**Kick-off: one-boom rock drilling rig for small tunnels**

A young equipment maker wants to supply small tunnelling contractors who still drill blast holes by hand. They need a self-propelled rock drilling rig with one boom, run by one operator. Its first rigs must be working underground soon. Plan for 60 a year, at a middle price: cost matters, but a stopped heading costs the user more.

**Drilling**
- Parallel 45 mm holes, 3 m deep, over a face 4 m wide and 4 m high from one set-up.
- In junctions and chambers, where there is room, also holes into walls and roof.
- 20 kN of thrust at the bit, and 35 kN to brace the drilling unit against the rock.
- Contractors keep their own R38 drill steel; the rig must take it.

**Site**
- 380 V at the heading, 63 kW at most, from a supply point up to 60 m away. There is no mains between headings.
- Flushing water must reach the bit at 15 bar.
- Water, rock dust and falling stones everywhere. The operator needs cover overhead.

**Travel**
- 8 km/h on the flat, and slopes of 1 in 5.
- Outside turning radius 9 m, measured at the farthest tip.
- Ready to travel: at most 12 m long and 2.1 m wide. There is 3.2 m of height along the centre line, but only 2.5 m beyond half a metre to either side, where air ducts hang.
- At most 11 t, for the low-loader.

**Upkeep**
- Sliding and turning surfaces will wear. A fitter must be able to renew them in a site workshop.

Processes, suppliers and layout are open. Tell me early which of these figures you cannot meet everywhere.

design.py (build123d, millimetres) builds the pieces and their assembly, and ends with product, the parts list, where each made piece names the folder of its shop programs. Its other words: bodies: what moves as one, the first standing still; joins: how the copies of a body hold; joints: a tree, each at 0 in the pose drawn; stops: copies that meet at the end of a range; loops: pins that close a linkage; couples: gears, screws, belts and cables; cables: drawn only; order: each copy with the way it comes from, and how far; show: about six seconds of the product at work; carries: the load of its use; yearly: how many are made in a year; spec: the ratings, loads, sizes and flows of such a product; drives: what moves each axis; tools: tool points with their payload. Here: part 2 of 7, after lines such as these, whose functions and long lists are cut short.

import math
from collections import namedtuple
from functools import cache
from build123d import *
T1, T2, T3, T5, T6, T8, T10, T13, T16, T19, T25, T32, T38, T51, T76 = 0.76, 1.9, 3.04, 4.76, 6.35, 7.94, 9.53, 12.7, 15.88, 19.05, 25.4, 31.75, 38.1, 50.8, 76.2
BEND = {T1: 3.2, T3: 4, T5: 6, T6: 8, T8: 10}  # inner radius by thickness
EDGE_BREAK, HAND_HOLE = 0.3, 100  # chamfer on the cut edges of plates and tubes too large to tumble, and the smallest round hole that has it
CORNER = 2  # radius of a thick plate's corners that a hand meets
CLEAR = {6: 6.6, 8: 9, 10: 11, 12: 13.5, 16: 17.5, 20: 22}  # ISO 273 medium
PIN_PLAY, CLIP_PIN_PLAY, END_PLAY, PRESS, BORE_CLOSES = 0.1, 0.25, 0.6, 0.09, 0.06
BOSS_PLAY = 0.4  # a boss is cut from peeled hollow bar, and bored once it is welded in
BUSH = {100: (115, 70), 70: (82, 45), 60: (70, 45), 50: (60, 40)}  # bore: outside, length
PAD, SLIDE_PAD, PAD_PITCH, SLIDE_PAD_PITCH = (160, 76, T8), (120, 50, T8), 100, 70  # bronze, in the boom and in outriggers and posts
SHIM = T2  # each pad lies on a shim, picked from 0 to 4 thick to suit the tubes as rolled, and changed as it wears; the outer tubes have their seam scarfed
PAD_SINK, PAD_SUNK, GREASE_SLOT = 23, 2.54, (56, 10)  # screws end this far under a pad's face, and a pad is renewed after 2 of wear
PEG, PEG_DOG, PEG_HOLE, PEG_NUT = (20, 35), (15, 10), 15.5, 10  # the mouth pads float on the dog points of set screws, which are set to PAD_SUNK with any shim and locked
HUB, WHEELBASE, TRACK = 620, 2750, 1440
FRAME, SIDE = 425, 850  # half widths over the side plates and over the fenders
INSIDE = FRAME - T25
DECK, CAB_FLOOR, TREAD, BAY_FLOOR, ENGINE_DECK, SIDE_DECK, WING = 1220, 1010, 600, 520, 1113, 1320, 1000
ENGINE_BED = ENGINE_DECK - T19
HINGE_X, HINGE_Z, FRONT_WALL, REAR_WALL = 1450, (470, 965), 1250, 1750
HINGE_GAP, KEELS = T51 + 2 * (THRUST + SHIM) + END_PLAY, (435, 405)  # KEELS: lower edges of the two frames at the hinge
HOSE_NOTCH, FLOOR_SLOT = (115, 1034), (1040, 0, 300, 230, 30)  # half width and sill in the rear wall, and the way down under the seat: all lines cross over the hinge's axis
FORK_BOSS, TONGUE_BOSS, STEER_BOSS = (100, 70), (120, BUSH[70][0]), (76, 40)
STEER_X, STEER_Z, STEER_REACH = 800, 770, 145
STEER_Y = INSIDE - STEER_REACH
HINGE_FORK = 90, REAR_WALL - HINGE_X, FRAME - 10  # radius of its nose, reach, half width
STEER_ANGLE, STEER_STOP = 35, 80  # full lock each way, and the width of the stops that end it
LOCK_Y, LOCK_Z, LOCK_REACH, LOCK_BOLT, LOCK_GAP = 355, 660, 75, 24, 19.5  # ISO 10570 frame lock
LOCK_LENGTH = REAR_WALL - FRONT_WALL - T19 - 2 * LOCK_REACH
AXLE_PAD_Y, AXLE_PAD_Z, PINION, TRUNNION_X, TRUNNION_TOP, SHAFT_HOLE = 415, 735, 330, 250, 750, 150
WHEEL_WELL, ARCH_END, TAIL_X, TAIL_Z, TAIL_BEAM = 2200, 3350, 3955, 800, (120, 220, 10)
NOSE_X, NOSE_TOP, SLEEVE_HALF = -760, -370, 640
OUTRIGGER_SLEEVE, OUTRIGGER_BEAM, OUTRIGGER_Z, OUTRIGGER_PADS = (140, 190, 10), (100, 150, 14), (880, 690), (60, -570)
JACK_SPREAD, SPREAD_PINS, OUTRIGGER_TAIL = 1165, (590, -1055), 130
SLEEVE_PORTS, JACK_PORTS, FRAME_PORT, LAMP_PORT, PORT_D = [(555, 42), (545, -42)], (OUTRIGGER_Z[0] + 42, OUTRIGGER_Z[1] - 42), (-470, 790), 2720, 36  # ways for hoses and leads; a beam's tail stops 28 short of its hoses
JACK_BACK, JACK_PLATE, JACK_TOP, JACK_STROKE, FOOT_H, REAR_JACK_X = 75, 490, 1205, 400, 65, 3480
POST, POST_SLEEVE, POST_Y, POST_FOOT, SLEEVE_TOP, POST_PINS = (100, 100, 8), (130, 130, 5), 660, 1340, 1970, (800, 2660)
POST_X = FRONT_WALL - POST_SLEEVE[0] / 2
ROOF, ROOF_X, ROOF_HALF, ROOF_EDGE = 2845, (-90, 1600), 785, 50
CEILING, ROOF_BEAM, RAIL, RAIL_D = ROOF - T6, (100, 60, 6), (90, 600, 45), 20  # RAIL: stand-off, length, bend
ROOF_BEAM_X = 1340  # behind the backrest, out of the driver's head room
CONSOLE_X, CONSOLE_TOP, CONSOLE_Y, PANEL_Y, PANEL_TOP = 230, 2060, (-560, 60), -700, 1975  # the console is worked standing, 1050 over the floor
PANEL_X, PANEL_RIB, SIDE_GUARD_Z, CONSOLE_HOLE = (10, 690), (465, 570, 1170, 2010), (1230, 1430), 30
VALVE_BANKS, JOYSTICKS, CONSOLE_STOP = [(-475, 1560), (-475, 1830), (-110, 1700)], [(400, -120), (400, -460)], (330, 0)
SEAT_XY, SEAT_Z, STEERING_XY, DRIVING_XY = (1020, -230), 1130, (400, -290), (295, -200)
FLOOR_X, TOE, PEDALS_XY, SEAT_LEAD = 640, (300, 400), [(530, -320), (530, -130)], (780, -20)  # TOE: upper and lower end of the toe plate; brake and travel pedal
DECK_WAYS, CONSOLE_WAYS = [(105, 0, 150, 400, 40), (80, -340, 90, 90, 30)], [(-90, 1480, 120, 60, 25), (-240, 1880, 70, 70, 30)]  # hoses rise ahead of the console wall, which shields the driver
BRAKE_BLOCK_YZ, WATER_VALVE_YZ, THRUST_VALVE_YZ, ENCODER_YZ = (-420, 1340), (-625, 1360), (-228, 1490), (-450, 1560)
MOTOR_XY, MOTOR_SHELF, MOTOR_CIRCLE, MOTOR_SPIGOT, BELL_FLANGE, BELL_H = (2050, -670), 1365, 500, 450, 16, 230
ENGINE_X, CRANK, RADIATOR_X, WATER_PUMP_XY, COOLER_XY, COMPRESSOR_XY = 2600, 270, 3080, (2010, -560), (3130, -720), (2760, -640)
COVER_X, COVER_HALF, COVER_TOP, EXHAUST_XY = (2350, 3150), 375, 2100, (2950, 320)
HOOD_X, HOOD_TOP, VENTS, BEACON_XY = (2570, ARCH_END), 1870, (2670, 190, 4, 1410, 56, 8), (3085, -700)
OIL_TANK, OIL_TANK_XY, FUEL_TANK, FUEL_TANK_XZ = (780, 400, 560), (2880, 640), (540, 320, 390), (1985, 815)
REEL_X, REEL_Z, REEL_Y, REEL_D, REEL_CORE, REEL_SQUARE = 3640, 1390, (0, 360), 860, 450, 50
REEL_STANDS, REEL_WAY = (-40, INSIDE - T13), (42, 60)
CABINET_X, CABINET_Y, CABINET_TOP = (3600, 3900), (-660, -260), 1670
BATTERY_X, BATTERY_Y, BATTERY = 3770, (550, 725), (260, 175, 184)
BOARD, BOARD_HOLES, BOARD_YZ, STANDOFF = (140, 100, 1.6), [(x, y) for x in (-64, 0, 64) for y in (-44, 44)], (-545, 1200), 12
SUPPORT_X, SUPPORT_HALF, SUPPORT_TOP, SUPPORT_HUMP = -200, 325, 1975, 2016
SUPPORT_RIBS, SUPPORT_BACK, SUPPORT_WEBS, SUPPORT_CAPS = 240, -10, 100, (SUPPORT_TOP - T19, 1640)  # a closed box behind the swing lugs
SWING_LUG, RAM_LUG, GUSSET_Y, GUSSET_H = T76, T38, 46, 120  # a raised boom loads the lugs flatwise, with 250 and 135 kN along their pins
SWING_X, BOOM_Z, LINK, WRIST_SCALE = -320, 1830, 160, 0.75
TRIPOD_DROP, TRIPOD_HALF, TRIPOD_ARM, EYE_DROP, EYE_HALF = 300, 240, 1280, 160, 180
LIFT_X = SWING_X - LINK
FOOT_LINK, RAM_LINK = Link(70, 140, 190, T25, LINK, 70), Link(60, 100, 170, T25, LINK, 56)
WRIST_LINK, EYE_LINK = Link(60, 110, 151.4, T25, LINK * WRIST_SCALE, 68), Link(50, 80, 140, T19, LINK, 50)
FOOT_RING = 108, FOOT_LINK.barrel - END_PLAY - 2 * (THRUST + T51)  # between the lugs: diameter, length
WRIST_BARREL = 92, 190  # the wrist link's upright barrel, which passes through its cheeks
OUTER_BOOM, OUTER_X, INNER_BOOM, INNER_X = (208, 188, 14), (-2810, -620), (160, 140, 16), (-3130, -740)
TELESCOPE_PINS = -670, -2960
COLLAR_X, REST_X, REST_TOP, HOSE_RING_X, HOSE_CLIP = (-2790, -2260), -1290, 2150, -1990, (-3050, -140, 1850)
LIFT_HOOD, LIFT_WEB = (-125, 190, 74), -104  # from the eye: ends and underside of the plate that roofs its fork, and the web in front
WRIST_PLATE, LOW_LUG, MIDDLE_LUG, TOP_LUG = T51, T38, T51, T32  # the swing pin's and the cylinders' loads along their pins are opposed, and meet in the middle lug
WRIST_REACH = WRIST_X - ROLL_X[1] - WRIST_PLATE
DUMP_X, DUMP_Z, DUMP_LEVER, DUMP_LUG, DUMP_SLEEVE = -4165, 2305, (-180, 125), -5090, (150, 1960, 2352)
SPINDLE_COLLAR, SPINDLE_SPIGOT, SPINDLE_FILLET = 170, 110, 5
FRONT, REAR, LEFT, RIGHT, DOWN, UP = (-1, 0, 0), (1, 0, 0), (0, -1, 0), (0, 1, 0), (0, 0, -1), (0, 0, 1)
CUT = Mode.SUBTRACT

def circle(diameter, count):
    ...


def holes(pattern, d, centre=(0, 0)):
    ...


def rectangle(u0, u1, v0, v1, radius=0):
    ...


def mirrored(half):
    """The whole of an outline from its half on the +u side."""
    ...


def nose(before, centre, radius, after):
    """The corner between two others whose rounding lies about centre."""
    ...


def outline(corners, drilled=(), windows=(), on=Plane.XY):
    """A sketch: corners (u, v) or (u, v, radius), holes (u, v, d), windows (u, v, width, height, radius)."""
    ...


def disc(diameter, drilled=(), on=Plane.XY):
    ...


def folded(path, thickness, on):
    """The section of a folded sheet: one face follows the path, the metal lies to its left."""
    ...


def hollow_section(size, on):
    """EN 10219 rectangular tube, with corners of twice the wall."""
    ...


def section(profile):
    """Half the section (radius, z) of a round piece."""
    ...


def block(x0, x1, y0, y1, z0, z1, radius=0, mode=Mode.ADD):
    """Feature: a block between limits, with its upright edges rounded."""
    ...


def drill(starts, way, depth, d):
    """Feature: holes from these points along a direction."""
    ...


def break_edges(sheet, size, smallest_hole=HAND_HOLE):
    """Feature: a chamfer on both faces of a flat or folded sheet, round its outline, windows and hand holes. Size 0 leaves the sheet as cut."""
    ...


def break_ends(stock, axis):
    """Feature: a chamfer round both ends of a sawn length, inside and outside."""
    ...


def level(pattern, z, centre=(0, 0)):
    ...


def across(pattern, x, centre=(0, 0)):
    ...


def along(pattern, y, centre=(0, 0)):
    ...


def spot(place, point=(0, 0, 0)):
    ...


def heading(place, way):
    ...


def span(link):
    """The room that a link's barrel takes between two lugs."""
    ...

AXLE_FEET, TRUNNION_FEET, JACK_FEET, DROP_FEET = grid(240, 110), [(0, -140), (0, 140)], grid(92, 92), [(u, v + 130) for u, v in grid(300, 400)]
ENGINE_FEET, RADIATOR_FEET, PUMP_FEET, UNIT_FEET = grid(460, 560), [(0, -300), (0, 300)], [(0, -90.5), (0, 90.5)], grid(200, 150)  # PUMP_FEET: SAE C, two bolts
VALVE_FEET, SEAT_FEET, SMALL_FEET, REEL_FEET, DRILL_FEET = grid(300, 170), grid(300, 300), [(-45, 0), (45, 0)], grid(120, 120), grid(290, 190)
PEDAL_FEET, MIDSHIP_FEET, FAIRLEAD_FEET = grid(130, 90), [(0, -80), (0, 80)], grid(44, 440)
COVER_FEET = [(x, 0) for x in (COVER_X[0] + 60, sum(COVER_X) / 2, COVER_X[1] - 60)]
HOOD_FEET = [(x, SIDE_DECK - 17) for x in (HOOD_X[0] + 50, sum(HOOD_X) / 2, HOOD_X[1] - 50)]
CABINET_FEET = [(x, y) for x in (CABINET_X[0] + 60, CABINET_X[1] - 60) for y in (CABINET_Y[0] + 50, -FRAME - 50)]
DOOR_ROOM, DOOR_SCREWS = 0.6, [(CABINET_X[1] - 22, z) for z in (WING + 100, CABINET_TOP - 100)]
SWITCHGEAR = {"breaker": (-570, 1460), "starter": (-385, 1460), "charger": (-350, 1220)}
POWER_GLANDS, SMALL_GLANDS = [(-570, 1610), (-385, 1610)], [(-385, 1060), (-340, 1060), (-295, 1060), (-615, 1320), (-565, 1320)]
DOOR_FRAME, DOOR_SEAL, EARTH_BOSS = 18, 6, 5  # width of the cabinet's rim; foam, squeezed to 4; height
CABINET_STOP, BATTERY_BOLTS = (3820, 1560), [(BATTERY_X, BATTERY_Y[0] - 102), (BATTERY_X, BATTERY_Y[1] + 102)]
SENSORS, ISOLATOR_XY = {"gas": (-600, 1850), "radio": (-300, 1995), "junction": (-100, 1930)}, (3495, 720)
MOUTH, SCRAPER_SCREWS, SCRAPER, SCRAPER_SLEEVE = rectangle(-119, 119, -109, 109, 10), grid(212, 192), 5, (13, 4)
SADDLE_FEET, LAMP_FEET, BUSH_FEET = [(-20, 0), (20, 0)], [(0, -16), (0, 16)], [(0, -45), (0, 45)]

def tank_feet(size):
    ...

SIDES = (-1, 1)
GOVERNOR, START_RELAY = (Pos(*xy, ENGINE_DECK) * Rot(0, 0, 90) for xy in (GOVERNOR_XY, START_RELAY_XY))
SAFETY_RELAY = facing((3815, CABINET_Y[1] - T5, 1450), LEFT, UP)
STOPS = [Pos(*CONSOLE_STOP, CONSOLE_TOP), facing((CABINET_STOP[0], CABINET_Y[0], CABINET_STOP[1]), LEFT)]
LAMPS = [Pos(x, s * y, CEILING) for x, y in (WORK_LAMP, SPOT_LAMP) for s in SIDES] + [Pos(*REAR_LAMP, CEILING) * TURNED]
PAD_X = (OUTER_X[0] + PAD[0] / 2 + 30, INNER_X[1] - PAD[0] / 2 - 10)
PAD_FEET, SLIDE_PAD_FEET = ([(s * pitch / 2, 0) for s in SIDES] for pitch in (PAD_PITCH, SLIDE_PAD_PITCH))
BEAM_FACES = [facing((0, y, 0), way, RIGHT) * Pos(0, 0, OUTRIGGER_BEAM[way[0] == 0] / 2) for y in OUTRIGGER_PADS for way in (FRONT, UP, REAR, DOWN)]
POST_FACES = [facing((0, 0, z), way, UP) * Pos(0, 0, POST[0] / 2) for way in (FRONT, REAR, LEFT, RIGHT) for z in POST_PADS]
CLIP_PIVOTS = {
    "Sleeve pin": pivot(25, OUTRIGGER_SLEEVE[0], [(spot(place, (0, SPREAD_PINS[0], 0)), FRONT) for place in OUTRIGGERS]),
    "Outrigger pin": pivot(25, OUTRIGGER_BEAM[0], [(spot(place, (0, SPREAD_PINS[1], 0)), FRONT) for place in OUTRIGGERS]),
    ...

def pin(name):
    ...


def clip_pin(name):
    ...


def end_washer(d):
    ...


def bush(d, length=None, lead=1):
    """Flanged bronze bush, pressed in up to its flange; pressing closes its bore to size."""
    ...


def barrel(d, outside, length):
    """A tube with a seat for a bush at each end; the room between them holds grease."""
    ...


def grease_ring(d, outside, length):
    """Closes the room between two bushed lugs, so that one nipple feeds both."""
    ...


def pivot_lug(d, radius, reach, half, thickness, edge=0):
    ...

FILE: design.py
def make_dump_sleeve(): return barrel(100, DUMP_SLEEVE[0], DUMP_SLEEVE[2] - DUMP_SLEEVE[1])
def make_foot_ring(): return grease_ring(70, *FOOT_RING)
def make_wrist_swing_barrel(): return barrel(WRIST_LINK.pin, *WRIST_BARREL)
def make_hinge_tongue(edge=EDGE_BREAK): return pivot_lug(TONGUE_BOSS[0] + BOSS_PLAY, 115, HINGE_X - FRONT_WALL - T19, FRAME - 10, T51, edge)
def make_hinge_fork(edge=EDGE_BREAK): return pivot_lug(FORK_BOSS[0] + BOSS_PLAY, *HINGE_FORK, T25, edge)
def make_steering_lug(): return pivot_lug(40, 45, STEER_REACH, 60, T19)
def make_lock_lug(): return pivot_lug(LOCK_BOLT + 1, 32, LOCK_REACH, 34, T16)
def make_swing_lug(): return pivot_lug(70, 72, SUPPORT_X - SWING_X, 120, SWING_LUG)
def make_cylinder_lug(): return pivot_lug(RAM_LINK.pin, 72, SUPPORT_X - SWING_X, 80, RAM_LUG)
def make_boom_foot_lug(): return pivot_lug(BUSH[70][0], 72, LIFT_X - OUTER_X[1] - T25, 88, T51)
def make_wrist_lug(): return pivot_lug(WRIST_LINK.pin, 56, WRIST_REACH, 100, LOW_LUG)
def make_hinge_bush(): return bush(70, 25)
def make_bush_100(): return bush(100, lead=SPINDLE_FILLET)
def make_bush_70(): return bush(70)
def make_bush_60(): return bush(60)
def make_bush_50(): return bush(50)
def make_end_washer_70(): return end_washer(70)
def make_end_washer_60(): return end_washer(60)
def make_end_washer_50(): return end_washer(50)
def make_end_washer_40(): return end_washer(40)
def make_hinge_pin(): return pin("Hinge pin")
def make_steering_pin(): return pin("Steering pin")
def make_swing_pin(): return pin("Swing pin")
def make_lift_pin(): return pin("Lift pin")
def make_cylinder_link_pin(): return pin("Cylinder link pin")
def make_cylinder_base_pin(): return pin("Cylinder base pin")
def make_lift_eye_pin(): return pin("Lift eye pin")
def make_tilt_pin(): return pin("Tilt pin")
def make_wrist_swing_pin(): return pin("Wrist swing pin")
def make_wrist_link_pin(): return pin("Wrist link pin")
def make_wrist_rod_pin(): return pin("Wrist rod pin")
def make_wrist_eye_pin(): return pin("Wrist eye pin")
def make_dump_pin(): return pin("Dump pin")
def make_sleeve_pin(): return clip_pin("Sleeve pin")
def make_outrigger_pin(): return clip_pin("Outrigger pin")
def make_canopy_base_pin(): return clip_pin("Canopy base pin")
def make_post_pin(): return clip_pin("Post pin")
def make_telescope_base_pin(): return clip_pin("Telescope base pin")
def make_telescope_rod_pin(): return clip_pin("Telescope rod pin")
def make_cradle_pin(): return clip_pin("Cradle pin")
def make_extension_pin(): return clip_pin("Extension pin")


# ---------------------------------------------------------------- front frame
def make_front_side_plate(edge=EDGE_BREAK):
    rear_face, pad = NOSE_X + OUTRIGGER_SLEEVE[0], AXLE_PAD_Z + T25
    with BuildPart() as part:
        corners = [(rear_face, 610), (-330, 610, 40), (-200, pad, 40), (200, pad, 40), (330, 560, 40), (1000, 560, 40), (1170, KEELS[0], 40), (FRONT_WALL, KEELS[0]),
                   (FRONT_WALL, CAB_FLOOR - T10), (FLOOR_X, CAB_FLOOR - T10), (500, DECK - T19), (NOSE_TOP + 10, DECK - T19), (rear_face, 1040)]
        extrude(outline(corners, [(*FRAME_PORT, 70)], [(1030, 850, 160, 130, 40)], on=Plane.XZ), T25)  # hose windows
        break_edges(part, edge)
    return part.part


def make_front_deck(edge=EDGE_BREAK):
    with BuildPart() as part:
        extrude(outline(rectangle(NOSE_TOP + 10, TOE[0], -FRAME, FRAME), windows=DECK_WAYS), T19)
        break_edges(part, edge)
    return part.part


def make_footwell(edge=EDGE_BREAK):  # floor and toe plate between the side plates, over hoses and shaft
    with BuildPart() as part:
        extrude(folded([(FLOOR_X, CAB_FLOOR), (TOE[1], CAB_FLOOR), (TOE[0] - 10, DECK - T19 - 1)], T8, Plane.XZ.offset(-INSIDE)), 2 * INSIDE)
        drill([p for xy in PEDALS_XY for p in level(PEDAL_FEET, CAB_FLOOR, xy)], DOWN, T8, 8)
        drill([(*xy, CAB_FLOOR) for xy in PEDALS_XY], DOWN, T8, 56)
        break_edges(part, edge)
    return part.part


def make_steering_beam(edge=EDGE_BREAK):  # takes the cylinder's thrust to both side plates
    with BuildPart() as part:
        corners = [(-150, -INSIDE), (-40, -INSIDE), (50, STEER_Y - 80, 60), (50, INSIDE), (-150, INSIDE)]
        extrude(outline(corners, [(0, STEER_Y, STEER_BOSS[0] + BOSS_PLAY)]), T19)
        break_edges(part, edge)
    return part.part


def make_steering_boss():
    with BuildPart() as part:
        extrude(disc(STEER_BOSS[0], [(0, 0, STEER_BOSS[1])]), T19)
    return part.part


def make_steering_stop():  # backed by a side plate; at full lock the hinge fork's flank lies flat on it, before the cylinder ends its stroke
    radius, reach, half = HINGE_FORK
    flank = math.atan2(half, reach) - math.asin(radius / math.hypot(reach, half)) + math.radians(STEER_ANGLE)
    wall, sides = FRONT_WALL + T19 - HINGE_X, (FRAME - STEER_STOP, FRAME)
    with BuildPart() as part:
        corners = [((y * math.cos(flank) - radius) / math.sin(flank), y) for y in sides] + [(wall, y) for y in reversed(sides)]
        extrude(outline(corners), T38 / 2, both=True)
    return part.part


def make_bearing_bridge(edge=EDGE_BREAK):
    with BuildPart() as part:
        extrude(outline(rectangle(-40, 40, -INSIDE, INSIDE), holes(MIDSHIP_FEET, 16)), T19)
        break_edges(part, edge)
    return part.part


def make_lock_bar(edge=EDGE_BREAK):
    with BuildPart() as part:
        extrude(outline(rectangle(-30, 30, -34, LOCK_LENGTH + 34, 28), [(0, y, LOCK_BOLT + 1) for y in (0, LOCK_LENGTH)]), T19)
        break_edges(part, edge)
    return part.part


def make_bulkhead(edge=EDGE_BREAK):  # carries the boom support out to the side plates
    with BuildPart() as part:
        extrude(outline(rectangle(-INSIDE, INSIDE, -120, 0), on=Plane.YZ), T32)
        break_edges(part, edge)
    return part.part


def make_cab_floor(edge=EDGE_BREAK):
    inner, outer, post = POST_Y - POST_SLEEVE[1] / 2, POST_Y + POST_SLEEVE[1] / 2 - T6, POST_X - POST_SLEEVE[0] / 2
    half = [(FLOOR_X, outer), (post, outer), (post, inner), (FRONT_WALL, inner)]
    with BuildPart() as part:
        extrude(outline([(x, -y) for x, y in half] + half[::-1], [(STEER_X, STEER_Y, 64), (*SEAT_LEAD, 20)], [FLOOR_SLOT]), T10)  # ways for the steering pin, the seat's lead and the hoses
        break_edges(part, edge)
    return part.part


def make_floor_edge(edge=EDGE_BREAK):
    with BuildPart() as part:
        extrude(outline(rectangle(FLOOR_X, POST_X - POST_SLEEVE[0] / 2, CAB_FLOOR - 45, CAB_FLOOR), on=Plane.XZ), T6)
        break_edges(part, edge)
    return part.part


def make_front_wall(edge=EDGE_BREAK):
    with BuildPart() as part:
        corners = mirrored([(FRAME, KEELS[0], CORNER), (FRAME, 560), (POST_Y + POST_SLEEVE[1] / 2, TREAD - T5, CORNER), (POST_Y + POST_SLEEVE[1] / 2, CAB_FLOOR, CORNER)])
        extrude(outline(corners, [(0, HUB, SHAFT_HOLE)], [(245, STEER_Z, 270, 150, 30)], on=Plane.YZ), T19)
        break_edges(part, edge)
    return part.part


def make_tongue_boss():
    with BuildPart() as part:
        extrude(disc(TONGUE_BOSS[0], [(0, 0, TONGUE_BOSS[1])]), T51)
    return part.part


def make_axle_pad(edge=EDGE_BREAK):
    with BuildPart() as part:
        extrude(outline(rectangle(-150, 150, -85, 85, 10), holes(AXLE_FEET, 20)), T25)
        break_edges(part, edge)
    return part.part


def make_outrigger_sleeve():
    with BuildPart() as part:
        extrude(hollow_section(OUTRIGGER_SLEEVE, Plane.XZ.offset(-SLEEVE_HALF)), 2 * SLEEVE_HALF)
        drill([(-OUTRIGGER_SLEEVE[0] / 2, SPREAD_PINS[0], 0)], REAR, OUTRIGGER_SLEEVE[0], 25)
        drill(across(SLEEVE_PORTS, OUTRIGGER_SLEEVE[0] / 2), FRONT, OUTRIGGER_SLEEVE[2], PORT_D)
        break_ends(part, Axis.Y)
    return part.part


def pad_holes(faces, wall):
    """Feature: M8 for the screws of slide pads."""
    for face in faces:
        drill([spot(face, foot) for foot in level(SLIDE_PAD_FEET, 0)], heading(face, DOWN), wall, 8)


def make_outrigger_beam():
    with BuildPart() as part:
        extrude(hollow_section(OUTRIGGER_BEAM, Plane.XZ.offset(-OUTRIGGER_TAIL)), JACK_SPREAD - JACK_BACK + OUTRIGGER_TAIL)
        drill([(-OUTRIGGER_BEAM[0] / 2, SPREAD_PINS[1], 0)], REAR, OUTRIGGER_BEAM[0], 25)
        pad_holes(BEAM_FACES, OUTRIGGER_BEAM[2])
        break_ends(part, Axis.Y)
    return part.part


def make_nose_plate(edge=EDGE_BREAK):
    with BuildPart() as part:
        extrude(folded([(NOSE_X, OUTRIGGER_Z[0] - OUTRIGGER_SLEEVE[1] / 2 + 10), (NOSE_X, 980), (NOSE_TOP, DECK), (SUPPORT_X, DECK)], T6, Plane.XZ.offset(-SLEEVE_HALF)), 2 * SLEEVE_HALF)
        drill([spot(CLIP_PIVOTS["Sleeve pin"].heads[0])], FRONT, T6, 40)  # room for the pin's head
        break_edges(part, edge, smallest_hole=0)
    return part.part


def make_nose_cheek(edge=EDGE_BREAK):
    sleeve_top = OUTRIGGER_Z[0] + OUTRIGGER_SLEEVE[1] / 2
    with BuildPart() as part:
        extrude(outline([(NOSE_X + 2, sleeve_top), (NOSE_X + 2, 980.5), (NOSE_TOP + 1, DECK), (SUPPORT_X, DECK), (SUPPORT_X, 1160), (-440, sleeve_top)], on=Plane.XZ), T6)
        break_edges(part, edge)
    return part.part


def make_nose_guard(edge=EDGE_BREAK):
    with BuildPart() as part:
        extrude(folded([(-770, 1085), (-450, 1345), (SUPPORT_X, 1345)], T6, Plane.XZ.offset(-110)), 220)
        break_edges(part, edge)
    return part.part


def make_nose_guard_rib(edge=EDGE_BREAK):
    with BuildPart() as part:
        extrude(outline([(-690, 1031), (-750, 1101.25), (-450, 1345, BEND[T6]), (SUPPORT_X, 1345), (SUPPORT_X, DECK + T6), (NOSE_TOP - 2, DECK + T6)], on=Plane.XZ), T10)
        break_edges(part, edge)
    return part.part


def make_front_fender(edge=EDGE_BREAK):
    with BuildPart() as part:
        extrude(folded([(FRONT_WALL, TREAD), (620, TREAD), (300, DECK), (SUPPORT_X, DECK)], T5, Plane.XZ), SIDE - FRAME)
        break_edges(part, edge)
    return part.part


def make_front_skirt(edge=EDGE_BREAK):  # stiffens the fender's edge
    with BuildPart() as part:
        corners = [(SUPPORT_X, DECK), (SUPPORT_X, DECK - 55), (325, DECK - 55, 20), (610, TREAD - 45, 20), (POST_X - 120, TREAD - 45), (POST_X - 120, TREAD), (670, TREAD, 20), (350, DECK, 20)]
        extrude(outline(corners, on=Plane.XZ), T5)
        break_edges(part, edge)
    return part.part


def make_support_plate(edge=EDGE_BREAK):
    with BuildPart() as part:
        extrude(outline(mirrored([(SUPPORT_HALF, DECK), (SUPPORT_HALF, SUPPORT_TOP, 70), (190, SUPPORT_TOP, 40), (140, SUPPORT_HUMP, 20)]), on=Plane.YZ), T32)
        break_edges(part, edge)
    return part.part


def make_support_rib(edge=EDGE_BREAK):
    with BuildPart() as part:
        extrude(outline([(SUPPORT_X + T32, DECK), (CONSOLE_X, DECK), (CONSOLE_X, 1390), (SUPPORT_BACK, 1420, 60), (SUPPORT_BACK, SUPPORT_TOP - T13), (SUPPORT_X + T32, SUPPORT_TOP - T13)], on=Plane.XZ), T38)
        break_edges(part, edge)
    return part.part


def make_support_cap(edge=EDGE_BREAK):
    with BuildPart() as part:
        extrude(outline(rectangle(SUPPORT_X + T32, SUPPORT_BACK - T13, -SUPPORT_RIBS, SUPPORT_RIBS)), T19)
        break_edges(part, edge)
    return part.part


def make_support_web():
    with BuildPart() as part:
        extrude(outline(rectangle(SUPPORT_X + T32, SUPPORT_BACK - T13, SUPPORT_CAPS[1] + T19, SUPPORT_CAPS[0]), on=Plane.XZ), T19)
    return part.part


def make_support_back(edge=EDGE_BREAK):  # with a drain at its foot
    with BuildPart() as part:
        extrude(outline(rectangle(-SUPPORT_RIBS, SUPPORT_RIBS, DECK, SUPPORT_TOP), [(0, DECK, 50)], on=Plane.YZ), T13)
        break_edges(part, edge)
    return part.part


def make_swing_lug_web():  # joins the two swing lugs at their roots
    with BuildPart() as part:
        extrude(outline(rectangle(-105, 105, -span(FOOT_LINK) / 2, span(FOOT_LINK) / 2), on=Plane.YZ), T32)
    return part.part


def make_lug_gusset():
    reach = SUPPORT_X - SWING_X
    with BuildPart() as part:
        extrude(outline([(-10, 0), (reach, 0), (reach, GUSSET_H), (reach - 15, GUSSET_H), (-10, 15)], on=Plane.XZ), T19)
    return part.part


def make_tool_box(edge=EDGE_BREAK):
    with BuildPart() as part:
        extrude(folded([(-190, DECK), (-190, 1385), (150, 1385), (150, DECK)], T3, Plane.XZ), 300)
        break_edges(part, edge)
    return part.part


def make_tool_box_end(edge=EDGE_BREAK):
    with BuildPart() as part:
        extrude(outline([(-190, DECK), (150, DECK), (150, 1385, BEND[T3]), (-190, 1385, BEND[T3])], on=Plane.XZ), T3)
        break_edges(part, edge)
    return part.part


# ---------------------------------------------------------------- jacks
def make_jack_channel(edge=EDGE_BREAK):
    with BuildPart() as part:
        extrude(folded([(-80, 28), (-80, -JACK_BACK), (80, -JACK_BACK), (80, 28)], T8, Plane.XY.offset(JACK_PLATE + T19)), JACK_TOP - JACK_PLATE - T19)
        drill([(0, -JACK_BACK, z) for z in JACK_PORTS], RIGHT, T8, PORT_D)
        break_edges(part, edge)
    return part.part


def make_jack_plate():
    with BuildPart() as part:
        extrude(outline([(-88, -JACK_BACK), (88, -JACK_BACK), (88, 80, 30), (-88, 80, 30)], [(0, 0, 97), *holes(JACK_FEET, 12)]), T19)
    return part.part


def make_jack_cap():
    with BuildPart() as part:
        extrude(outline([(-80, -JACK_BACK, 18), (80, -JACK_BACK, 18), (80, 60, 30), (-80, 60, 30)]), T10)
    return part.part


def make_jack_foot():
    with BuildPart() as part:
        revolve(section([(0, 0), (90, 0), (90, 14), (68, 20), (58, 45), (38, FOOT_H), (0, FOOT_H)]), Axis.Z)
        drill([(0, 0, FOOT_H)], DOWN, 36, 24)  # M24 for the rod's stud
    return part.part


# ---------------------------------------------------------------- operator's place and canopy
def make_console_wall(edge=EDGE_BREAK):
    with BuildPart() as part:
        corners = [(PANEL_Y, DECK), (CONSOLE_Y[1], DECK), (CONSOLE_Y[1], CONSOLE_TOP - T5), (CONSOLE_Y[0], CONSOLE_TOP - T5), (CONSOLE_Y[0], PANEL_TOP), (PANEL_Y, PANEL_TOP)]
        tapped = [h for yz in VALVE_BANKS for h in holes(VALVE_FEET, 10, yz)] + [h for yz in (*SENSORS.values(), WATER_VALVE_YZ, THRUST_VALVE_YZ, ENCODER_YZ) for h in holes(SMALL_FEET, 6, yz)]
        extrude(outline(corners, tapped + holes(UNIT_FEET, 10, BRAKE_BLOCK_YZ), CONSOLE_WAYS, on=Plane.YZ), T13)
        break_edges(part, edge)
    return part.part


def make_console_top(edge=EDGE_BREAK):
    with BuildPart() as part:
        extrude(folded([(480, PANEL_TOP), (480, CONSOLE_TOP), (150, CONSOLE_TOP), (150, PANEL_TOP)], T5, Plane.XZ.offset(-CONSOLE_Y[1])), CONSOLE_Y[1] - CONSOLE_Y[0])
        drill([(150, CONSOLE_Y[0] + 60 + 100 * k, 2010) for k in range(6)], REAR, T5, CONSOLE_HOLE)
        drill([p for xy in (*JOYSTICKS, STEERING_XY, DRIVING_XY) for p in level([(v, u) for u, v in SMALL_FEET], CONSOLE_TOP, xy)], DOWN, T5, CLEAR[6])
        drill([(*xy, CONSOLE_TOP) for xy in (CONSOLE_STOP, *JOYSTICKS, STEERING_XY, DRIVING_XY)], DOWN, T5, 22.3)  # IEC 60947-5-1 panel holes
        break_edges(part, edge, smallest_hole=CONSOLE_HOLE)
    return part.part


def make_side_panel(edge=EDGE_BREAK):  # its arm reaches back to the post, and guards the driver's hip; the way in is on the right
    (front, rear), (low, high), post = PANEL_X, SIDE_GUARD_Z, POST_X - POST_SLEEVE[0] / 2
    windows = [(340, 1765, 190, 90, 15), (350, 1495, 200, 130, 15), (340, 1258, 220, 40, 15), (120, 1610, 50, 240, 15), (600, 1690, 45, 480, 15)]
    with BuildPart() as part:
        extrude(outline([(front, DECK), (rear, DECK), (rear, low), (post, low), (post, high), (rear, high, 20), (rear, PANEL_TOP, 20), (front, PANEL_TOP, 20)], windows=windows, on=Plane.XZ), T6)
        break_edges(part, edge)
    return part.part


def make_side_panel_rib(edge=EDGE_BREAK):
    with BuildPart() as part:
        extrude(outline(rectangle(*PANEL_RIB, 10), on=Plane.XZ), T10)
        break_edges(part, edge)
    return part.part


def make_seat_stand(edge=EDGE_BREAK):  # it also roofs the hoses from the hinge
    with BuildPart() as part:
        extrude(folded([(370, CAB_FLOOR), (370, SEAT_Z), (-220, SEAT_Z), (-220, CAB_FLOOR)], T5, Plane.YZ.offset(-200)), 400)
        drill(level(SEAT_FEET, SEAT_Z), DOWN, T5, CLEAR[8])
        break_edges(part, edge)
    return part.part


def make_post_sleeve():
    with BuildPart() as part:
        extrude(hollow_section(POST_SLEEVE, Plane.XY.offset(TREAD)), SLEEVE_TOP - TREAD)
        drill([(0, -POST_SLEEVE[1] / 2, POST_PINS[0])], RIGHT, POST_SLEEVE[1], 25)
        drill([(-POST_SLEEVE[0] / 2, 0, TREAD + 30)], REAR, POST_SLEEVE[2], PORT_D)  # hose way and drain
        break_ends(part, Axis.Z)
    return part.part


def make_grab_rail():
    out, half = RAIL[0], RAIL[1] / 2
    with BuildPart() as part:
        with BuildLine() as path:
            FilletPolyline((0, 0, -half), (0, out, -half), (0, out, half), (0, 0, half), radius=RAIL[2])
        sweep(disc(RAIL_D, on=Plane(origin=(0, 0, -half), z_dir=RIGHT)), path.line)
    return part.part


def make_canopy_post():
    with BuildPart() as part:
        extrude(hollow_section(POST, Plane.XY.offset(POST_FOOT)), CEILING - POST_FOOT)
        drill([(0, -POST[1] / 2, POST_PINS[1])], RIGHT, POST[1], 25)
        drill([(-POST[0] / 2, 0, LAMP_PORT)], REAR, POST[2], 18)
        pad_holes(POST_FACES, POST[2])
        break_ends(part, Axis.Z)
    return part.part


def make_roof_beam():
    with BuildPart() as part:
        extrude(hollow_section(ROOF_BEAM, Plane.XZ), POST_Y + POST[1] / 2, both=True)
        break_ends(part, Axis.Y)
    return part.part


def make_roof_beam_stub():  # from a post back to the beam
    with BuildPart() as part:
        extrude(hollow_section(ROOF_BEAM, Plane.YZ.offset(POST[0] / 2)), ROOF_BEAM_X - POST_X - (ROOF_BEAM[0] + POST[0]) / 2)
    return part.part


def make_roof(edge=EDGE_BREAK):
    with BuildPart() as part:
        extrude(folded([(ROOF_HALF, ROOF - ROOF_EDGE), (ROOF_HALF - 30, ROOF), (30 - ROOF_HALF, ROOF), (-ROOF_HALF, ROOF - ROOF_EDGE)], T6, Plane.YZ.offset(ROOF_X[0])), ROOF_X[1] - ROOF_X[0])
        drill([spot(lamp, foot) for lamp in LAMPS for foot in level(LAMP_FEET, 0)], UP, T6, CLEAR[8])
        break_edges(part, edge)
    return part.part


def make_roof_fascia(edge=EDGE_BREAK):
    with BuildPart() as part:
        extrude(outline(mirrored([(ROOF_HALF - 14, ROOF - ROOF_EDGE + 2), (ROOF_HALF - 40, CEILING)]), on=Plane.YZ), T8)
        break_edges(part, edge)
    return part.part


def make_roof_rib(edge=EDGE_BREAK):
    front, rear = ROOF_X[0] + T8, ROOF_X[1] - T8
    with BuildPart() as part:
        extrude(outline([(front, CEILING), (front, CEILING - 40), (POST_X - 180, 2740), (POST_X - 70, 2690), (POST_X + 70, 2690), (POST_X + 140, 2750), (rear, CEILING - 40), (rear, CEILING)], on=Plane.XZ), T13)
        break_edges(part, edge)
    return part.part


# ---------------------------------------------------------------- rear frame
def make_rear_side_plate(edge=EDGE_BREAK):
    front, arch = REAR_WALL + T19, HUB + 168  # the arch stops the axle's pads at 7 degrees
    with BuildPart() as part:
        corners = [(front, KEELS[1]), (1850, KEELS[1], 40), (2000, BAY_FLOOR, 40), (WHEELBASE - 310, BAY_FLOOR, 40), (WHEELBASE - 180, arch, 30), (WHEELBASE + 180, arch, 30), (WHEELBASE + 310, BAY_FLOOR, 40),
                   (3580, BAY_FLOOR), (TAIL_X, 690), (TAIL_X, WING), (ARCH_END + 40, WING), (ARCH_END - 60, ENGINE_BED), (front, ENGINE_BED)]
        extrude(outline(corners, [(REAR_JACK_X, JACK_PORTS[0], 40), *holes([(v, u) for u, v in tank_feet(FUEL_TANK)], 12, FUEL_TANK_XZ)], [(FUEL_TANK_XZ[0], 900, 200, 130, 40)], on=Plane.XZ), T25)
        break_edges(part, edge)
    return part.part


def make_rear_wall(edge=EDGE_BREAK):
    with BuildPart() as part:
        corners = mirrored([(FRAME, KEELS[1]), (FRAME, ENGINE_BED), (HOSE_NOTCH[0], ENGINE_BED), (*HOSE_NOTCH, 15)])
        extrude(outline(corners, [(0, HUB, SHAFT_HOLE), *holes(DROP_FEET, 16, (0, HUB))], on=Plane.YZ), T19)
        break_edges(part, edge)
    return part.part


def make_engine_deck(edge=EDGE_BREAK):
    with BuildPart() as part:
        tapped = holes(ENGINE_FEET, 16, (ENGINE_X, 0)) + holes(RADIATOR_FEET, 12, (RADIATOR_X, 0)) + [h for s in SIDES for h in holes(COVER_FEET, 8, (0, s * (COVER_HALF + 28)))]
        tapped += [(*spot(place, foot)[:2], 6) for place in (GOVERNOR, START_RELAY) for foot in level(SMALL_FEET, 0)]
        extrude(outline(rectangle(REAR_WALL, COVER_X[1] + 30, -FRAME, FRAME), [*tapped, (*EXHAUST_XY, 80)], [(ENGINE_X, 0, 560, 380, 60), (2030, 0, 300, 560, 60)]), T19)
        break_edges(part, edge)
    return part.part


def make_fork_boss():
    with BuildPart() as part:
        extrude(disc(FORK_BOSS[0], [(0, 0, FORK_BOSS[1])]), T25)
    return part.part


def make_axle_bearer():
    with BuildPart() as part:
        extrude(outline(rectangle(-50, 50, 0, 60), on=Plane.XZ.offset(-INSIDE)), 2 * INSIDE)
        drill(level(TRUNNION_FEET, 0), UP, 60, 20)
        break_ends(part, Axis.Y)
    return part.part


def make_tail_beam():
    with BuildPart() as part:
        extrude(hollow_section(TAIL_BEAM, Plane.XZ.offset(-SIDE)), 2 * SIDE)
        drill(level(FAIRLEAD_FEET, TAIL_BEAM[1] / 2, (0, sum(REEL_Y) / 2)), DOWN, TAIL_BEAM[2], 10)
        break_ends(part, Axis.Y)
    return part.part


def make_tail_cap():
    with BuildPart() as part:
        extrude(outline(rectangle(-56, 56, -106, 106, 16), on=Plane.XZ), T6)
    return part.part


def bay_floor(tapped, edge):
    with BuildPart() as part:
        extrude(outline([(REAR_WALL + T19, -FRAME), (1830, -SIDE, 30), (WHEEL_WELL - T5, -SIDE), (WHEEL_WELL - T5, -FRAME)], tapped), T13)
        break_edges(part, edge, smallest_hole=0)
    return part.part


def make_bay_floor(edge=EDGE_BREAK): return bay_floor(holes(UNIT_FEET, 10, WATER_PUMP_XY), edge)


def make_rear_fender(edge=EDGE_BREAK):
    with BuildPart() as part:
        path = [(WHEEL_WELL, BAY_FLOOR), (WHEEL_WELL, 1070), (2540, SIDE_DECK - T5), (3160, SIDE_DECK - T5), (ARCH_END - T5, 1080), (ARCH_END - T5, 860)]
        extrude(folded(path, T5, Plane.XZ), SIDE - FRAME)
        break_edges(part, edge)
    return part.part

def make_fender_skirt(edge=EDGE_BREAK):
    with BuildPart() as part:
        corners = [(WHEEL_WELL - T5, 900), (WHEEL_WELL - T5, 1120), (2400, SIDE_DECK + T13), (ARCH_END, SIDE_DECK + T13), (ARCH_END, 860), (ARCH_END - 25, 860), (ARCH_END - 25, 1060, 30),
                   (3140, 1280, 30), (2570, 1280, 30), (2280, 1070, 30), (WHEEL_WELL + 20, 900)]
        extrude(outline(corners, holes(HOOD_FEET, CLEAR[8]), on=Plane.XZ), T5)
        break_edges(part, edge)
    return part.part


def side_deck(side, tapped, edge):
    with BuildPart() as part:
        extrude(outline(rectangle(2400, ARCH_END, *sorted((side * FRAME, side * SIDE))), tapped), T13)
        break_edges(part, edge)
    return part.part


def make_left_side_deck(edge=EDGE_BREAK): return side_deck(-1, holes(UNIT_FEET, 10, COOLER_XY) + holes(UNIT_FEET, 10, COMPRESSOR_XY), edge)
def make_right_side_deck(edge=EDGE_BREAK): return side_deck(1, holes(tank_feet(OIL_TANK), 12, OIL_TANK_XY), edge)


def make_motor_shelf(edge=EDGE_BREAK):
    with BuildPart() as part:
        extrude(outline([(-285, -285, 200), (285, -285, 200), (285, 285, 40), (-285, 285, 40)], [(0, 0, 440), *holes(circle(MOTOR_CIRCLE, 8), CLEAR[16])]), T19)
        break_edges(part, edge)
    return part.part


def make_motor_gusset(edge=EDGE_BREAK):
    with BuildPart() as part:
        extrude(outline([(-FRAME, 900), (-FRAME, ENGINE_DECK), (40 - FRAME, ENGINE_DECK), (40 - FRAME, MOTOR_SHELF), (-730, MOTOR_SHELF), (-730, MOTOR_SHELF - 40)], on=Plane.YZ), T16)
        break_edges(part, edge)
    return part.part


def make_motor_strut(edge=EDGE_BREAK):
    with BuildPart() as part:
        extrude(outline([(20 - FRAME, ENGINE_DECK), (100 - FRAME, ENGINE_DECK), (40 - FRAME, MOTOR_SHELF), (-730, MOTOR_SHELF), (-730, MOTOR_SHELF - 40), (-FRAME, 1200)], on=Plane.YZ), T16)
        break_edges(part, edge)
    return part.part


def make_bumper_side(edge=EDGE_BREAK):
    with BuildPart() as part:
        extrude(outline([(3410, BAY_FLOOR), (3560, BAY_FLOOR), (TAIL_X, 690), (TAIL_X, WING - T13), (3410, WING - T13)], on=Plane.XZ), T13)
        break_edges(part, edge)
    return part.part


def make_bumper_front(edge=EDGE_BREAK):
    with BuildPart() as part:
        extrude(outline(rectangle(0, 240, BAY_FLOOR, WING - T13), on=Plane.YZ), T13)
        break_edges(part, edge)
    return part.part


def bumper_top(side, tapped, edge):
    corners = [(3410, SIDE), (TAIL_X, SIDE), (TAIL_X, FRAME), (3580, FRAME), (3580, 595, 20), (3410, 595)]
    with BuildPart() as part:
        extrude(outline([(x, side * y, *r) for x, y, *r in corners], tapped), T13)
        break_edges(part, edge)
    return part.part


def make_left_bumper_top(edge=EDGE_BREAK): return bumper_top(-1, holes(CABINET_FEET, 10), edge)
def make_right_bumper_top(edge=EDGE_BREAK): return bumper_top(1, holes(BATTERY_BOLTS, 10) + holes(SMALL_FEET, 6, ISOLATOR_XY), edge)


def make_battery_tray(edge=EDGE_BREAK):
    x, y = BATTERY[0] / 2 + 20, BATTERY[1] / 2 + 3
    with BuildPart() as part:
        extrude(outline(rectangle(-x, x, BATTERY_Y[0] - y - 26, BATTERY_Y[1] + y + 26, 10), [(0, v, 14) for _, v in BATTERY_BOLTS], [(0, sum(BATTERY_Y) / 2, BATTERY[0] + 0.4, BATTERY_Y[1] - BATTERY_Y[0] + BATTERY[1] + 0.4, 3)]), T6)
        break_edges(part, edge)
    return part.part


def make_battery_clamp(edge=EDGE_BREAK):
    with BuildPart() as part:
        extrude(outline(rectangle(-25, 25, BATTERY_BOLTS[0][1] - 18, BATTERY_BOLTS[1][1] + 18, 6), [(0, y, CLEAR[10]) for _, y in BATTERY_BOLTS]), T5)
        break_edges(part, edge)
    return part.part


# ---------------------------------------------------------------- covers, tanks, reel and cabinet
def make_engine_cover_side(edge=EDGE_BREAK):
    with BuildPart() as part:
        extrude(folded([(COVER_HALF, COVER_TOP - 12), (COVER_HALF, ENGINE_DECK), (FRAME - 2, ENGINE_DECK)], T3, Plane.YZ.offset((COVER_X[0] - COVER_X[1]) / 2)), COVER_X[1] - COVER_X[0])
        drill(level(COVER_FEET, ENGINE_DECK, (-sum(COVER_X) / 2, COVER_HALF + 28)), UP, T3, CLEAR[8])
        drill(along(COVER_FEET, COVER_HALF, (-sum(COVER_X) / 2, COVER_TOP - 35)), RIGHT, T3, CLEAR[6])
        extrude(outline(rectangle(-300, 300, 1400, 1700, 40), on=Plane.XZ.offset(-COVER_HALF)), -T3, mode=CUT)  # way for air and hoses
        break_edges(part, edge)
    return part.part


def make_engine_cover_lid(edge=EDGE_BREAK):
    half = COVER_HALF + 2 * T3
    with BuildPart() as part:
        extrude(folded([(half, COVER_TOP - 60), (half, COVER_TOP), (-half, COVER_TOP), (-half, COVER_TOP - 60)], T3, Plane.YZ.offset(COVER_X[0])), COVER_X[1] - COVER_X[0])
        drill(along(COVER_FEET, -half, (0, COVER_TOP - 35)), RIGHT, 2 * half, CLEAR[6])
        break_edges(part, edge)
    return part.part


def make_hood(edge=EDGE_BREAK):
    face, (x0, dx, columns, z0, dz, rows) = SIDE + T5, VENTS
    with BuildPart() as part:
        extrude(folded([(-FRAME, HOOD_TOP), (-face - T3, HOOD_TOP), (-face - T3, SIDE_DECK - 30)], T3, Plane.YZ.offset(HOOD_X[0])), HOOD_X[1] - HOOD_X[0])
        with BuildSketch(Plane.XZ.offset(face)):
            with Locations(*[(x0 + i * dx, z0 + k * dz) for i in range(columns) for k in range(rows)]):
                SlotOverall(120, 28)
        extrude(amount=T3, mode=CUT)
        drill(along(HOOD_FEET, -face), LEFT, T3, CLEAR[8])
        drill(level(SMALL_FEET, HOOD_TOP, BEACON_XY), DOWN, T3, CLEAR[6])
        drill([(*BEACON_XY, HOOD_TOP)], DOWN, T3, 14)
        drill(level([(80, 0)], HOOD_TOP, COMPRESSOR_XY), DOWN, T3, 110)  # over the lubricator's filler
        drill(level([(100, 60)], HOOD_TOP, COOLER_XY), DOWN, T3, 130)  # the return filter's element comes out here
        break_edges(part, edge)
    return part.part


def make_hood_end(edge=EDGE_BREAK):
    with BuildPart() as part:
        extrude(outline([(-SIDE - T5, SIDE_DECK + T13), (-FRAME, SIDE_DECK + T13), (-FRAME, HOOD_TOP - T3), (-SIDE - T5, HOOD_TOP - T3, BEND[T3])], windows=[(-490, 1420, 70, 110, 30)], on=Plane.YZ), T3)
        break_edges(part, edge)
    return part.part


def tank_base(size, edge):
    feet = tank_feet(size)
    x, y = max(feet[-1][0] + 20, size[0] / 2 + 10), max(feet[-1][1] + 20, size[1] / 2 + 10)
    with BuildPart() as part:
        extrude(outline(rectangle(-x, x, -y, y, 10), holes(feet, CLEAR[12])), T6)
        break_edges(part, edge)
    return part.part


def tank_shell(size, openings, edge):
    length, width, height = size
    with BuildPart() as part:
        extrude(folded([(length / 2, T6), (length / 2, height), (-length / 2, height), (-length / 2, T6)], T5, Plane.XZ.offset(-width / 2)), width)
        for point, way, d in openings:
            drill([point], -Vector(way), T5, d)
        break_edges(part, edge)
    return part.part


def tank_end(size):
    x, top = size[0] / 2 - T5, size[2] - T5
    with BuildPart() as part:
        extrude(outline([(-x, T6), (x, T6), (x, top, BEND[T5]), (-x, top, BEND[T5])], on=Plane.XZ), T5)
    return part.part


# Openings of the two tanks: place, outward direction, diameter
FILLERS = [((200, 0, OIL_TANK[2]), UP, 60), ((FUEL_TANK[0] / 2, 0, 280), REAR, 60)]
SUCTION_PORT = (-OIL_TANK[0] / 2, -80, 85), FRONT, 75
OIL_PORTS = [((s * OIL_TANK[0] / 2, y, z), (s, 0, 0), 50) for s, y, z in ((1, 20, 300), (-1, 30, 70), (1, -80, 300))]  # the travel drive's return and outlet, and the main return
DRAINS = [((OIL_TANK[0] / 2, 120, 32), REAR, 30), ((-FUEL_TANK[0] / 2, 0, 200), FRONT, 30)]
HATCH, LEVEL_GAUGE, BAFFLE_X = ((-110, 0, OIL_TANK[2]), UP, 280), ((OIL_TANK[0] / 2, 120, 470), REAR, 50), -110
FUEL_PORT = (FUEL_TANK[0] / 2, 65, 95), REAR, 25
def make_oil_tank_base(edge=EDGE_BREAK): return tank_base(OIL_TANK, edge)
def make_oil_tank_shell(edge=EDGE_BREAK): return tank_shell(OIL_TANK, [FILLERS[0], SUCTION_PORT, *OIL_PORTS, DRAINS[0], HATCH, LEVEL_GAUGE], edge)
def make_oil_tank_end(): return tank_end(OIL_TANK)
def make_fuel_tank_base(edge=EDGE_BREAK): return tank_base(FUEL_TANK, edge)
def make_fuel_tank_shell(edge=EDGE_BREAK): return tank_shell(FUEL_TANK, [FILLERS[1], FUEL_PORT, DRAINS[1]], edge)
def make_fuel_tank_end(): return tank_end(FUEL_TANK)


def make_oil_tank_baffle(edge=EDGE_BREAK):  # parts the returns from the outlets, with a drain at each lower corner
    half = OIL_TANK[1] / 2 - T5 - 6
    with BuildPart() as part:
        extrude(outline(mirrored([(half - 30, T6), (half, T6 + 30), (half, 330)]), on=Plane.YZ), T5)
        break_edges(part, edge)
    return part.part


def make_reel_stand(edge=EDGE_BREAK):
    with BuildPart() as part:
        corners = [(3080, ENGINE_BED), (3080, 1000), (3500, 760), (TAIL_X, 760), (TAIL_X, 1000), (REEL_X + 110, REEL_Z + 100, 40), (REEL_X - 110, REEL_Z + 100, 40), (3300, ENGINE_BED, 40)]
        extrude(outline(corners, [(REEL_X, REEL_Z, 84), (REAR_JACK_X, JACK_PORTS[0], 40), *holes(REEL_FEET, 12, (REEL_X, REEL_Z))], on=Plane.XZ), T13)
        break_edges(part, edge)
    return part.part


def make_reel_flange(edge=EDGE_BREAK):
    half = (REEL_SQUARE + END_PLAY) / 2
    with BuildPart() as part:
        extrude(disc(REEL_D, holes(circle(290, 6), 90) + holes(circle(660, 8), 130)), T10)
        block(-half, half, -half, half, 0, T10, 5, CUT)
        break_edges(part, edge)
    return part.part


def make_reel_core():
    with BuildPart() as part:
        extrude(disc(REEL_CORE, [(0, 0, REEL_CORE - 2 * T5)]), REEL_Y[1] - REEL_Y[0] - 2 * T10)
        drill([(0, REEL_CORE / 2, REEL_WAY[1])], LEFT, 2 * T5, REEL_WAY[0])  # for the cable's inner end
    return part.part


def make_cabinet_shell(edge=EDGE_BREAK):
    back, front, (left, right) = CABINET_X[0], CABINET_X[1] - T5, CABINET_Y
    with BuildPart() as part:
        extrude(folded([(front, right), (back, right), (back, left), (front, left)], T5, Plane.XY.offset(WING + T5)), CABINET_TOP - WING - 2 * T5)
        drill(along(DOOR_SCREWS, left), RIGHT, right - left, CLEAR[6])
        drill([p for yz in SWITCHGEAR.values() for p in across(SMALL_FEET, back, yz)], REAR, T5, CLEAR[6])
        drill([spot(SAFETY_RELAY, foot) for foot in level(SMALL_FEET, 0)], RIGHT, T5, CLEAR[6])
        drill(across(BOARD_HOLES, back, BOARD_YZ), REAR, T5, 3)
        drill(across(POWER_GLANDS, back), REAR, T5, 63.3)
        drill(across(SMALL_GLANDS, back), REAR, T5, 25.3)
        drill([spot(STOPS[1])], RIGHT, T5, 22.3)  # IEC 60947-5-1 panel hole
        break_edges(part, edge)
    return part.part


def cabinet_plate(drilled, edge):
    back, front, (left, right) = CABINET_X[0], CABINET_X[1] - T5, CABINET_Y
    with BuildPart() as part:
        extrude(outline([(back, left + 1, BEND[T5] + T5), (front, left + 1), (front, right - 1), (back, right - 1, BEND[T5] + T5)], drilled), T5)
        break_edges(part, edge)
    return part.part


def make_cabinet_floor(edge=EDGE_BREAK): return cabinet_plate(holes(CABINET_FEET, CLEAR[10]), edge)
def make_cabinet_roof(edge=EDGE_BREAK): return cabinet_plate([], edge)


def door_frame(inset, thickness, edge=0):
    width, height = CABINET_Y[1] - CABINET_Y[0], CABINET_TOP - WING
    corners = rectangle(inset - width / 2, width / 2 - inset, inset - height / 2, height / 2 - inset)
    with BuildPart() as part:
        extrude(outline(corners, windows=[(0, 0, width - 2 * DOOR_FRAME, height - 2 * DOOR_FRAME, 10)], on=Plane.YZ), thickness)
        break_edges(part, edge)
    return part.part


def make_cabinet_rim(edge=EDGE_BREAK): return door_frame(0, T5, edge)
def make_door_seal(): return door_frame(BEND[T3] + 1, DOOR_SEAL)


def make_cabinet_door(edge=EDGE_BREAK):  # its flanges go over the cabinet with room, and spring in under their screws
    front, left, right = CABINET_X[1] + BEND[T3], CABINET_Y[0] - DOOR_ROOM, CABINET_Y[1] + DOOR_ROOM
    with BuildPart() as part:
        extrude(folded([(front - 45, right), (front, right), (front, left), (front - 45, left)], T3, Plane.XY.offset(WING + 4)), CABINET_TOP - WING - 4)
        drill(along(DOOR_SCREWS, left - T3), RIGHT, right - left + 2 * T3, CLEAR[6])
        drill(across(SMALL_FEET, front, SWITCHGEAR["breaker"]), REAR, T3, CLEAR[6])
        drill([(front, *SWITCHGEAR["breaker"])], REAR, T3, 22.3)  # for the breaker's shaft
        break_edges(part, edge)
    return part.part


def make_controller_board():
    with BuildPart() as part:
        extrude(outline(rectangle(-BOARD[0] / 2, BOARD[0] / 2, -BOARD[1] / 2, BOARD[1] / 2), holes(BOARD_HOLES, 3.2)), BOARD[2])
    return part.part


# ---------------------------------------------------------------- outer boom
def make_outer_boom_tube():
    with BuildPart() as part:
        extrude(hollow_section(OUTER_BOOM, Plane.YZ.offset(OUTER_X[0])), OUTER_X[1] - OUTER_X[0])
        drill([(TELESCOPE_PINS[0], -OUTER_BOOM[0] / 2, 0)], RIGHT, OUTER_BOOM[0], 25)
        for x, _, d in holes(PAD_FEET, PEG[0], (PAD_X[0], 0)) + [(x, 0, 10) for x in PAD_X]:  # M20 for the set screws, M10 x 1 for the nipples
            drill([(x, 0, -OUTER_BOOM[1] / 2)], UP, OUTER_BOOM[1], d)
            drill([(x, -OUTER_BOOM[0] / 2, 0)], RIGHT, OUTER_BOOM[0], d)
        break_ends(part, Axis.X)
    return part.part


def make_boom_end_plate():
    with BuildPart() as part:
        extrude(outline(rectangle(-OUTER_BOOM[0] / 2 - 6, OUTER_BOOM[0] / 2 + 6, -OUTER_BOOM[1] / 2 - 6, OUTER_BOOM[1] / 2 + 6, 20), [(-82, 0, 26), (82, 0, 26)], on=Plane.YZ), T25)  # hose ways
    return part.part


def make_mouth_plate(edge=EDGE_BREAK):  # doubles the side walls where the inner boom bears
    with BuildPart() as part:
        extrude(outline(rectangle(*COLLAR_X, -66, 66, 12), [*holes(PAD_FEET, 46, (PAD_X[0], 0)), (PAD_X[0], 0, 24)], on=Plane.XZ), T8)
        break_edges(part, edge)
    return part.part


def make_mouth_frame():
    with BuildPart() as part:
        extrude(outline(MOUTH, holes(SCRAPER_SCREWS, 8), [(0, 0, OUTER_BOOM[0] - 2 * OUTER_BOOM[2], OUTER_BOOM[1] - 2 * OUTER_BOOM[2], OUTER_BOOM[2])], on=Plane.YZ), T13)
    return part.part


def make_boom_scraper():  # its lip grips the inner boom by 0.5 all round and its holes grip the sleeves; the clamp squeezes it down to them
    with BuildPart() as part:
        extrude(outline(MOUTH, holes(SCRAPER_SCREWS, SCRAPER_SLEEVE[0] - 0.4), [(0, 0, INNER_BOOM[0] - 1, INNER_BOOM[1] - 1, 2 * INNER_BOOM[2])], on=Plane.YZ), SCRAPER)
    return part.part


def make_scraper_clamp():
    with BuildPart() as part:
        extrude(outline(MOUTH, holes(SCRAPER_SCREWS, CLEAR[8]), [(0, 0, INNER_BOOM[0] + 12, INNER_BOOM[1] + 12, 2 * INNER_BOOM[2])], on=Plane.YZ), T3)
    return part.part


def grease_slot():
    """Feature: the slot through a boom pad, which holds its grease."""
    with BuildSketch() as slot:
        SlotOverall(*GREASE_SLOT, rotation=90)
    extrude(slot.sketch, PAD[2], mode=CUT)


def make_mouth_pad():
    with BuildPart() as part:
        block(-PAD[0] / 2, PAD[0] / 2, -PAD[1] / 2, PAD[1] / 2, 0, PAD[2], 10)
        drill(level(PAD_FEET, 0), UP, PAD[2], PEG_HOLE)
        grease_slot()
    return part.part


def wear_pad(size, feet):
    with BuildPart() as part:
        block(-size[0] / 2, size[0] / 2, -size[1] / 2, size[1] / 2, 0, size[2], 10)
        with Locations(*level(feet, size[2])):
            CounterSinkHole(CLEAR[8] / 2, PAD_SINK / 2, counter_sink_angle=90)  # ISO 10642 M8
        if size == PAD:
            grease_slot()
    return part.part


def shim(size, drilled):
    with BuildPart() as part:
        extrude(outline(rectangle(-size[0] / 2, size[0] / 2, -size[1] / 2, size[1] / 2, 10), drilled), SHIM)
    return part.part


def make_tail_pad(): return wear_pad(PAD, PAD_FEET)
def make_slide_pad(): return wear_pad(SLIDE_PAD, SLIDE_PAD_FEET)
def make_mouth_shim(): return shim(PAD, holes([*PAD_FEET, (0, 0)], PEG_HOLE))
def make_pad_shim(): return shim(PAD, holes(PAD_FEET, CLEAR[8]))
def make_slide_shim(): return shim(SLIDE_PAD, holes(SLIDE_PAD_FEET, CLEAR[8]))


def make_lift_lug(edge=EDGE_BREAK):
    top = EYE_DROP + 55
    with BuildPart() as part:
        extrude(outline([(-260, top, 20), (-260, 70, 20), (-125, -32, 20), nose((-125, -32), (0, 0), 70, (220, 75)), (220, 75, 20), (220, top, 20)], [(0, 0, 60)], on=Plane.XZ), T25)
        break_edges(part, edge)
    return part.part


def make_lift_outer_lug(edge=EDGE_BREAK):
    front, rear, under = LIFT_HOOD
    with BuildPart() as part:
        corners = [(front, -32, 15), nose((front, -32), (0, 0), 66, (rear, 66)), (rear, 66, 10), (rear, under + T25), (front, under + T25)]
        extrude(outline(corners, [(0, 0, 60)], on=Plane.XZ), T25)
        break_edges(part, edge)
    return part.part
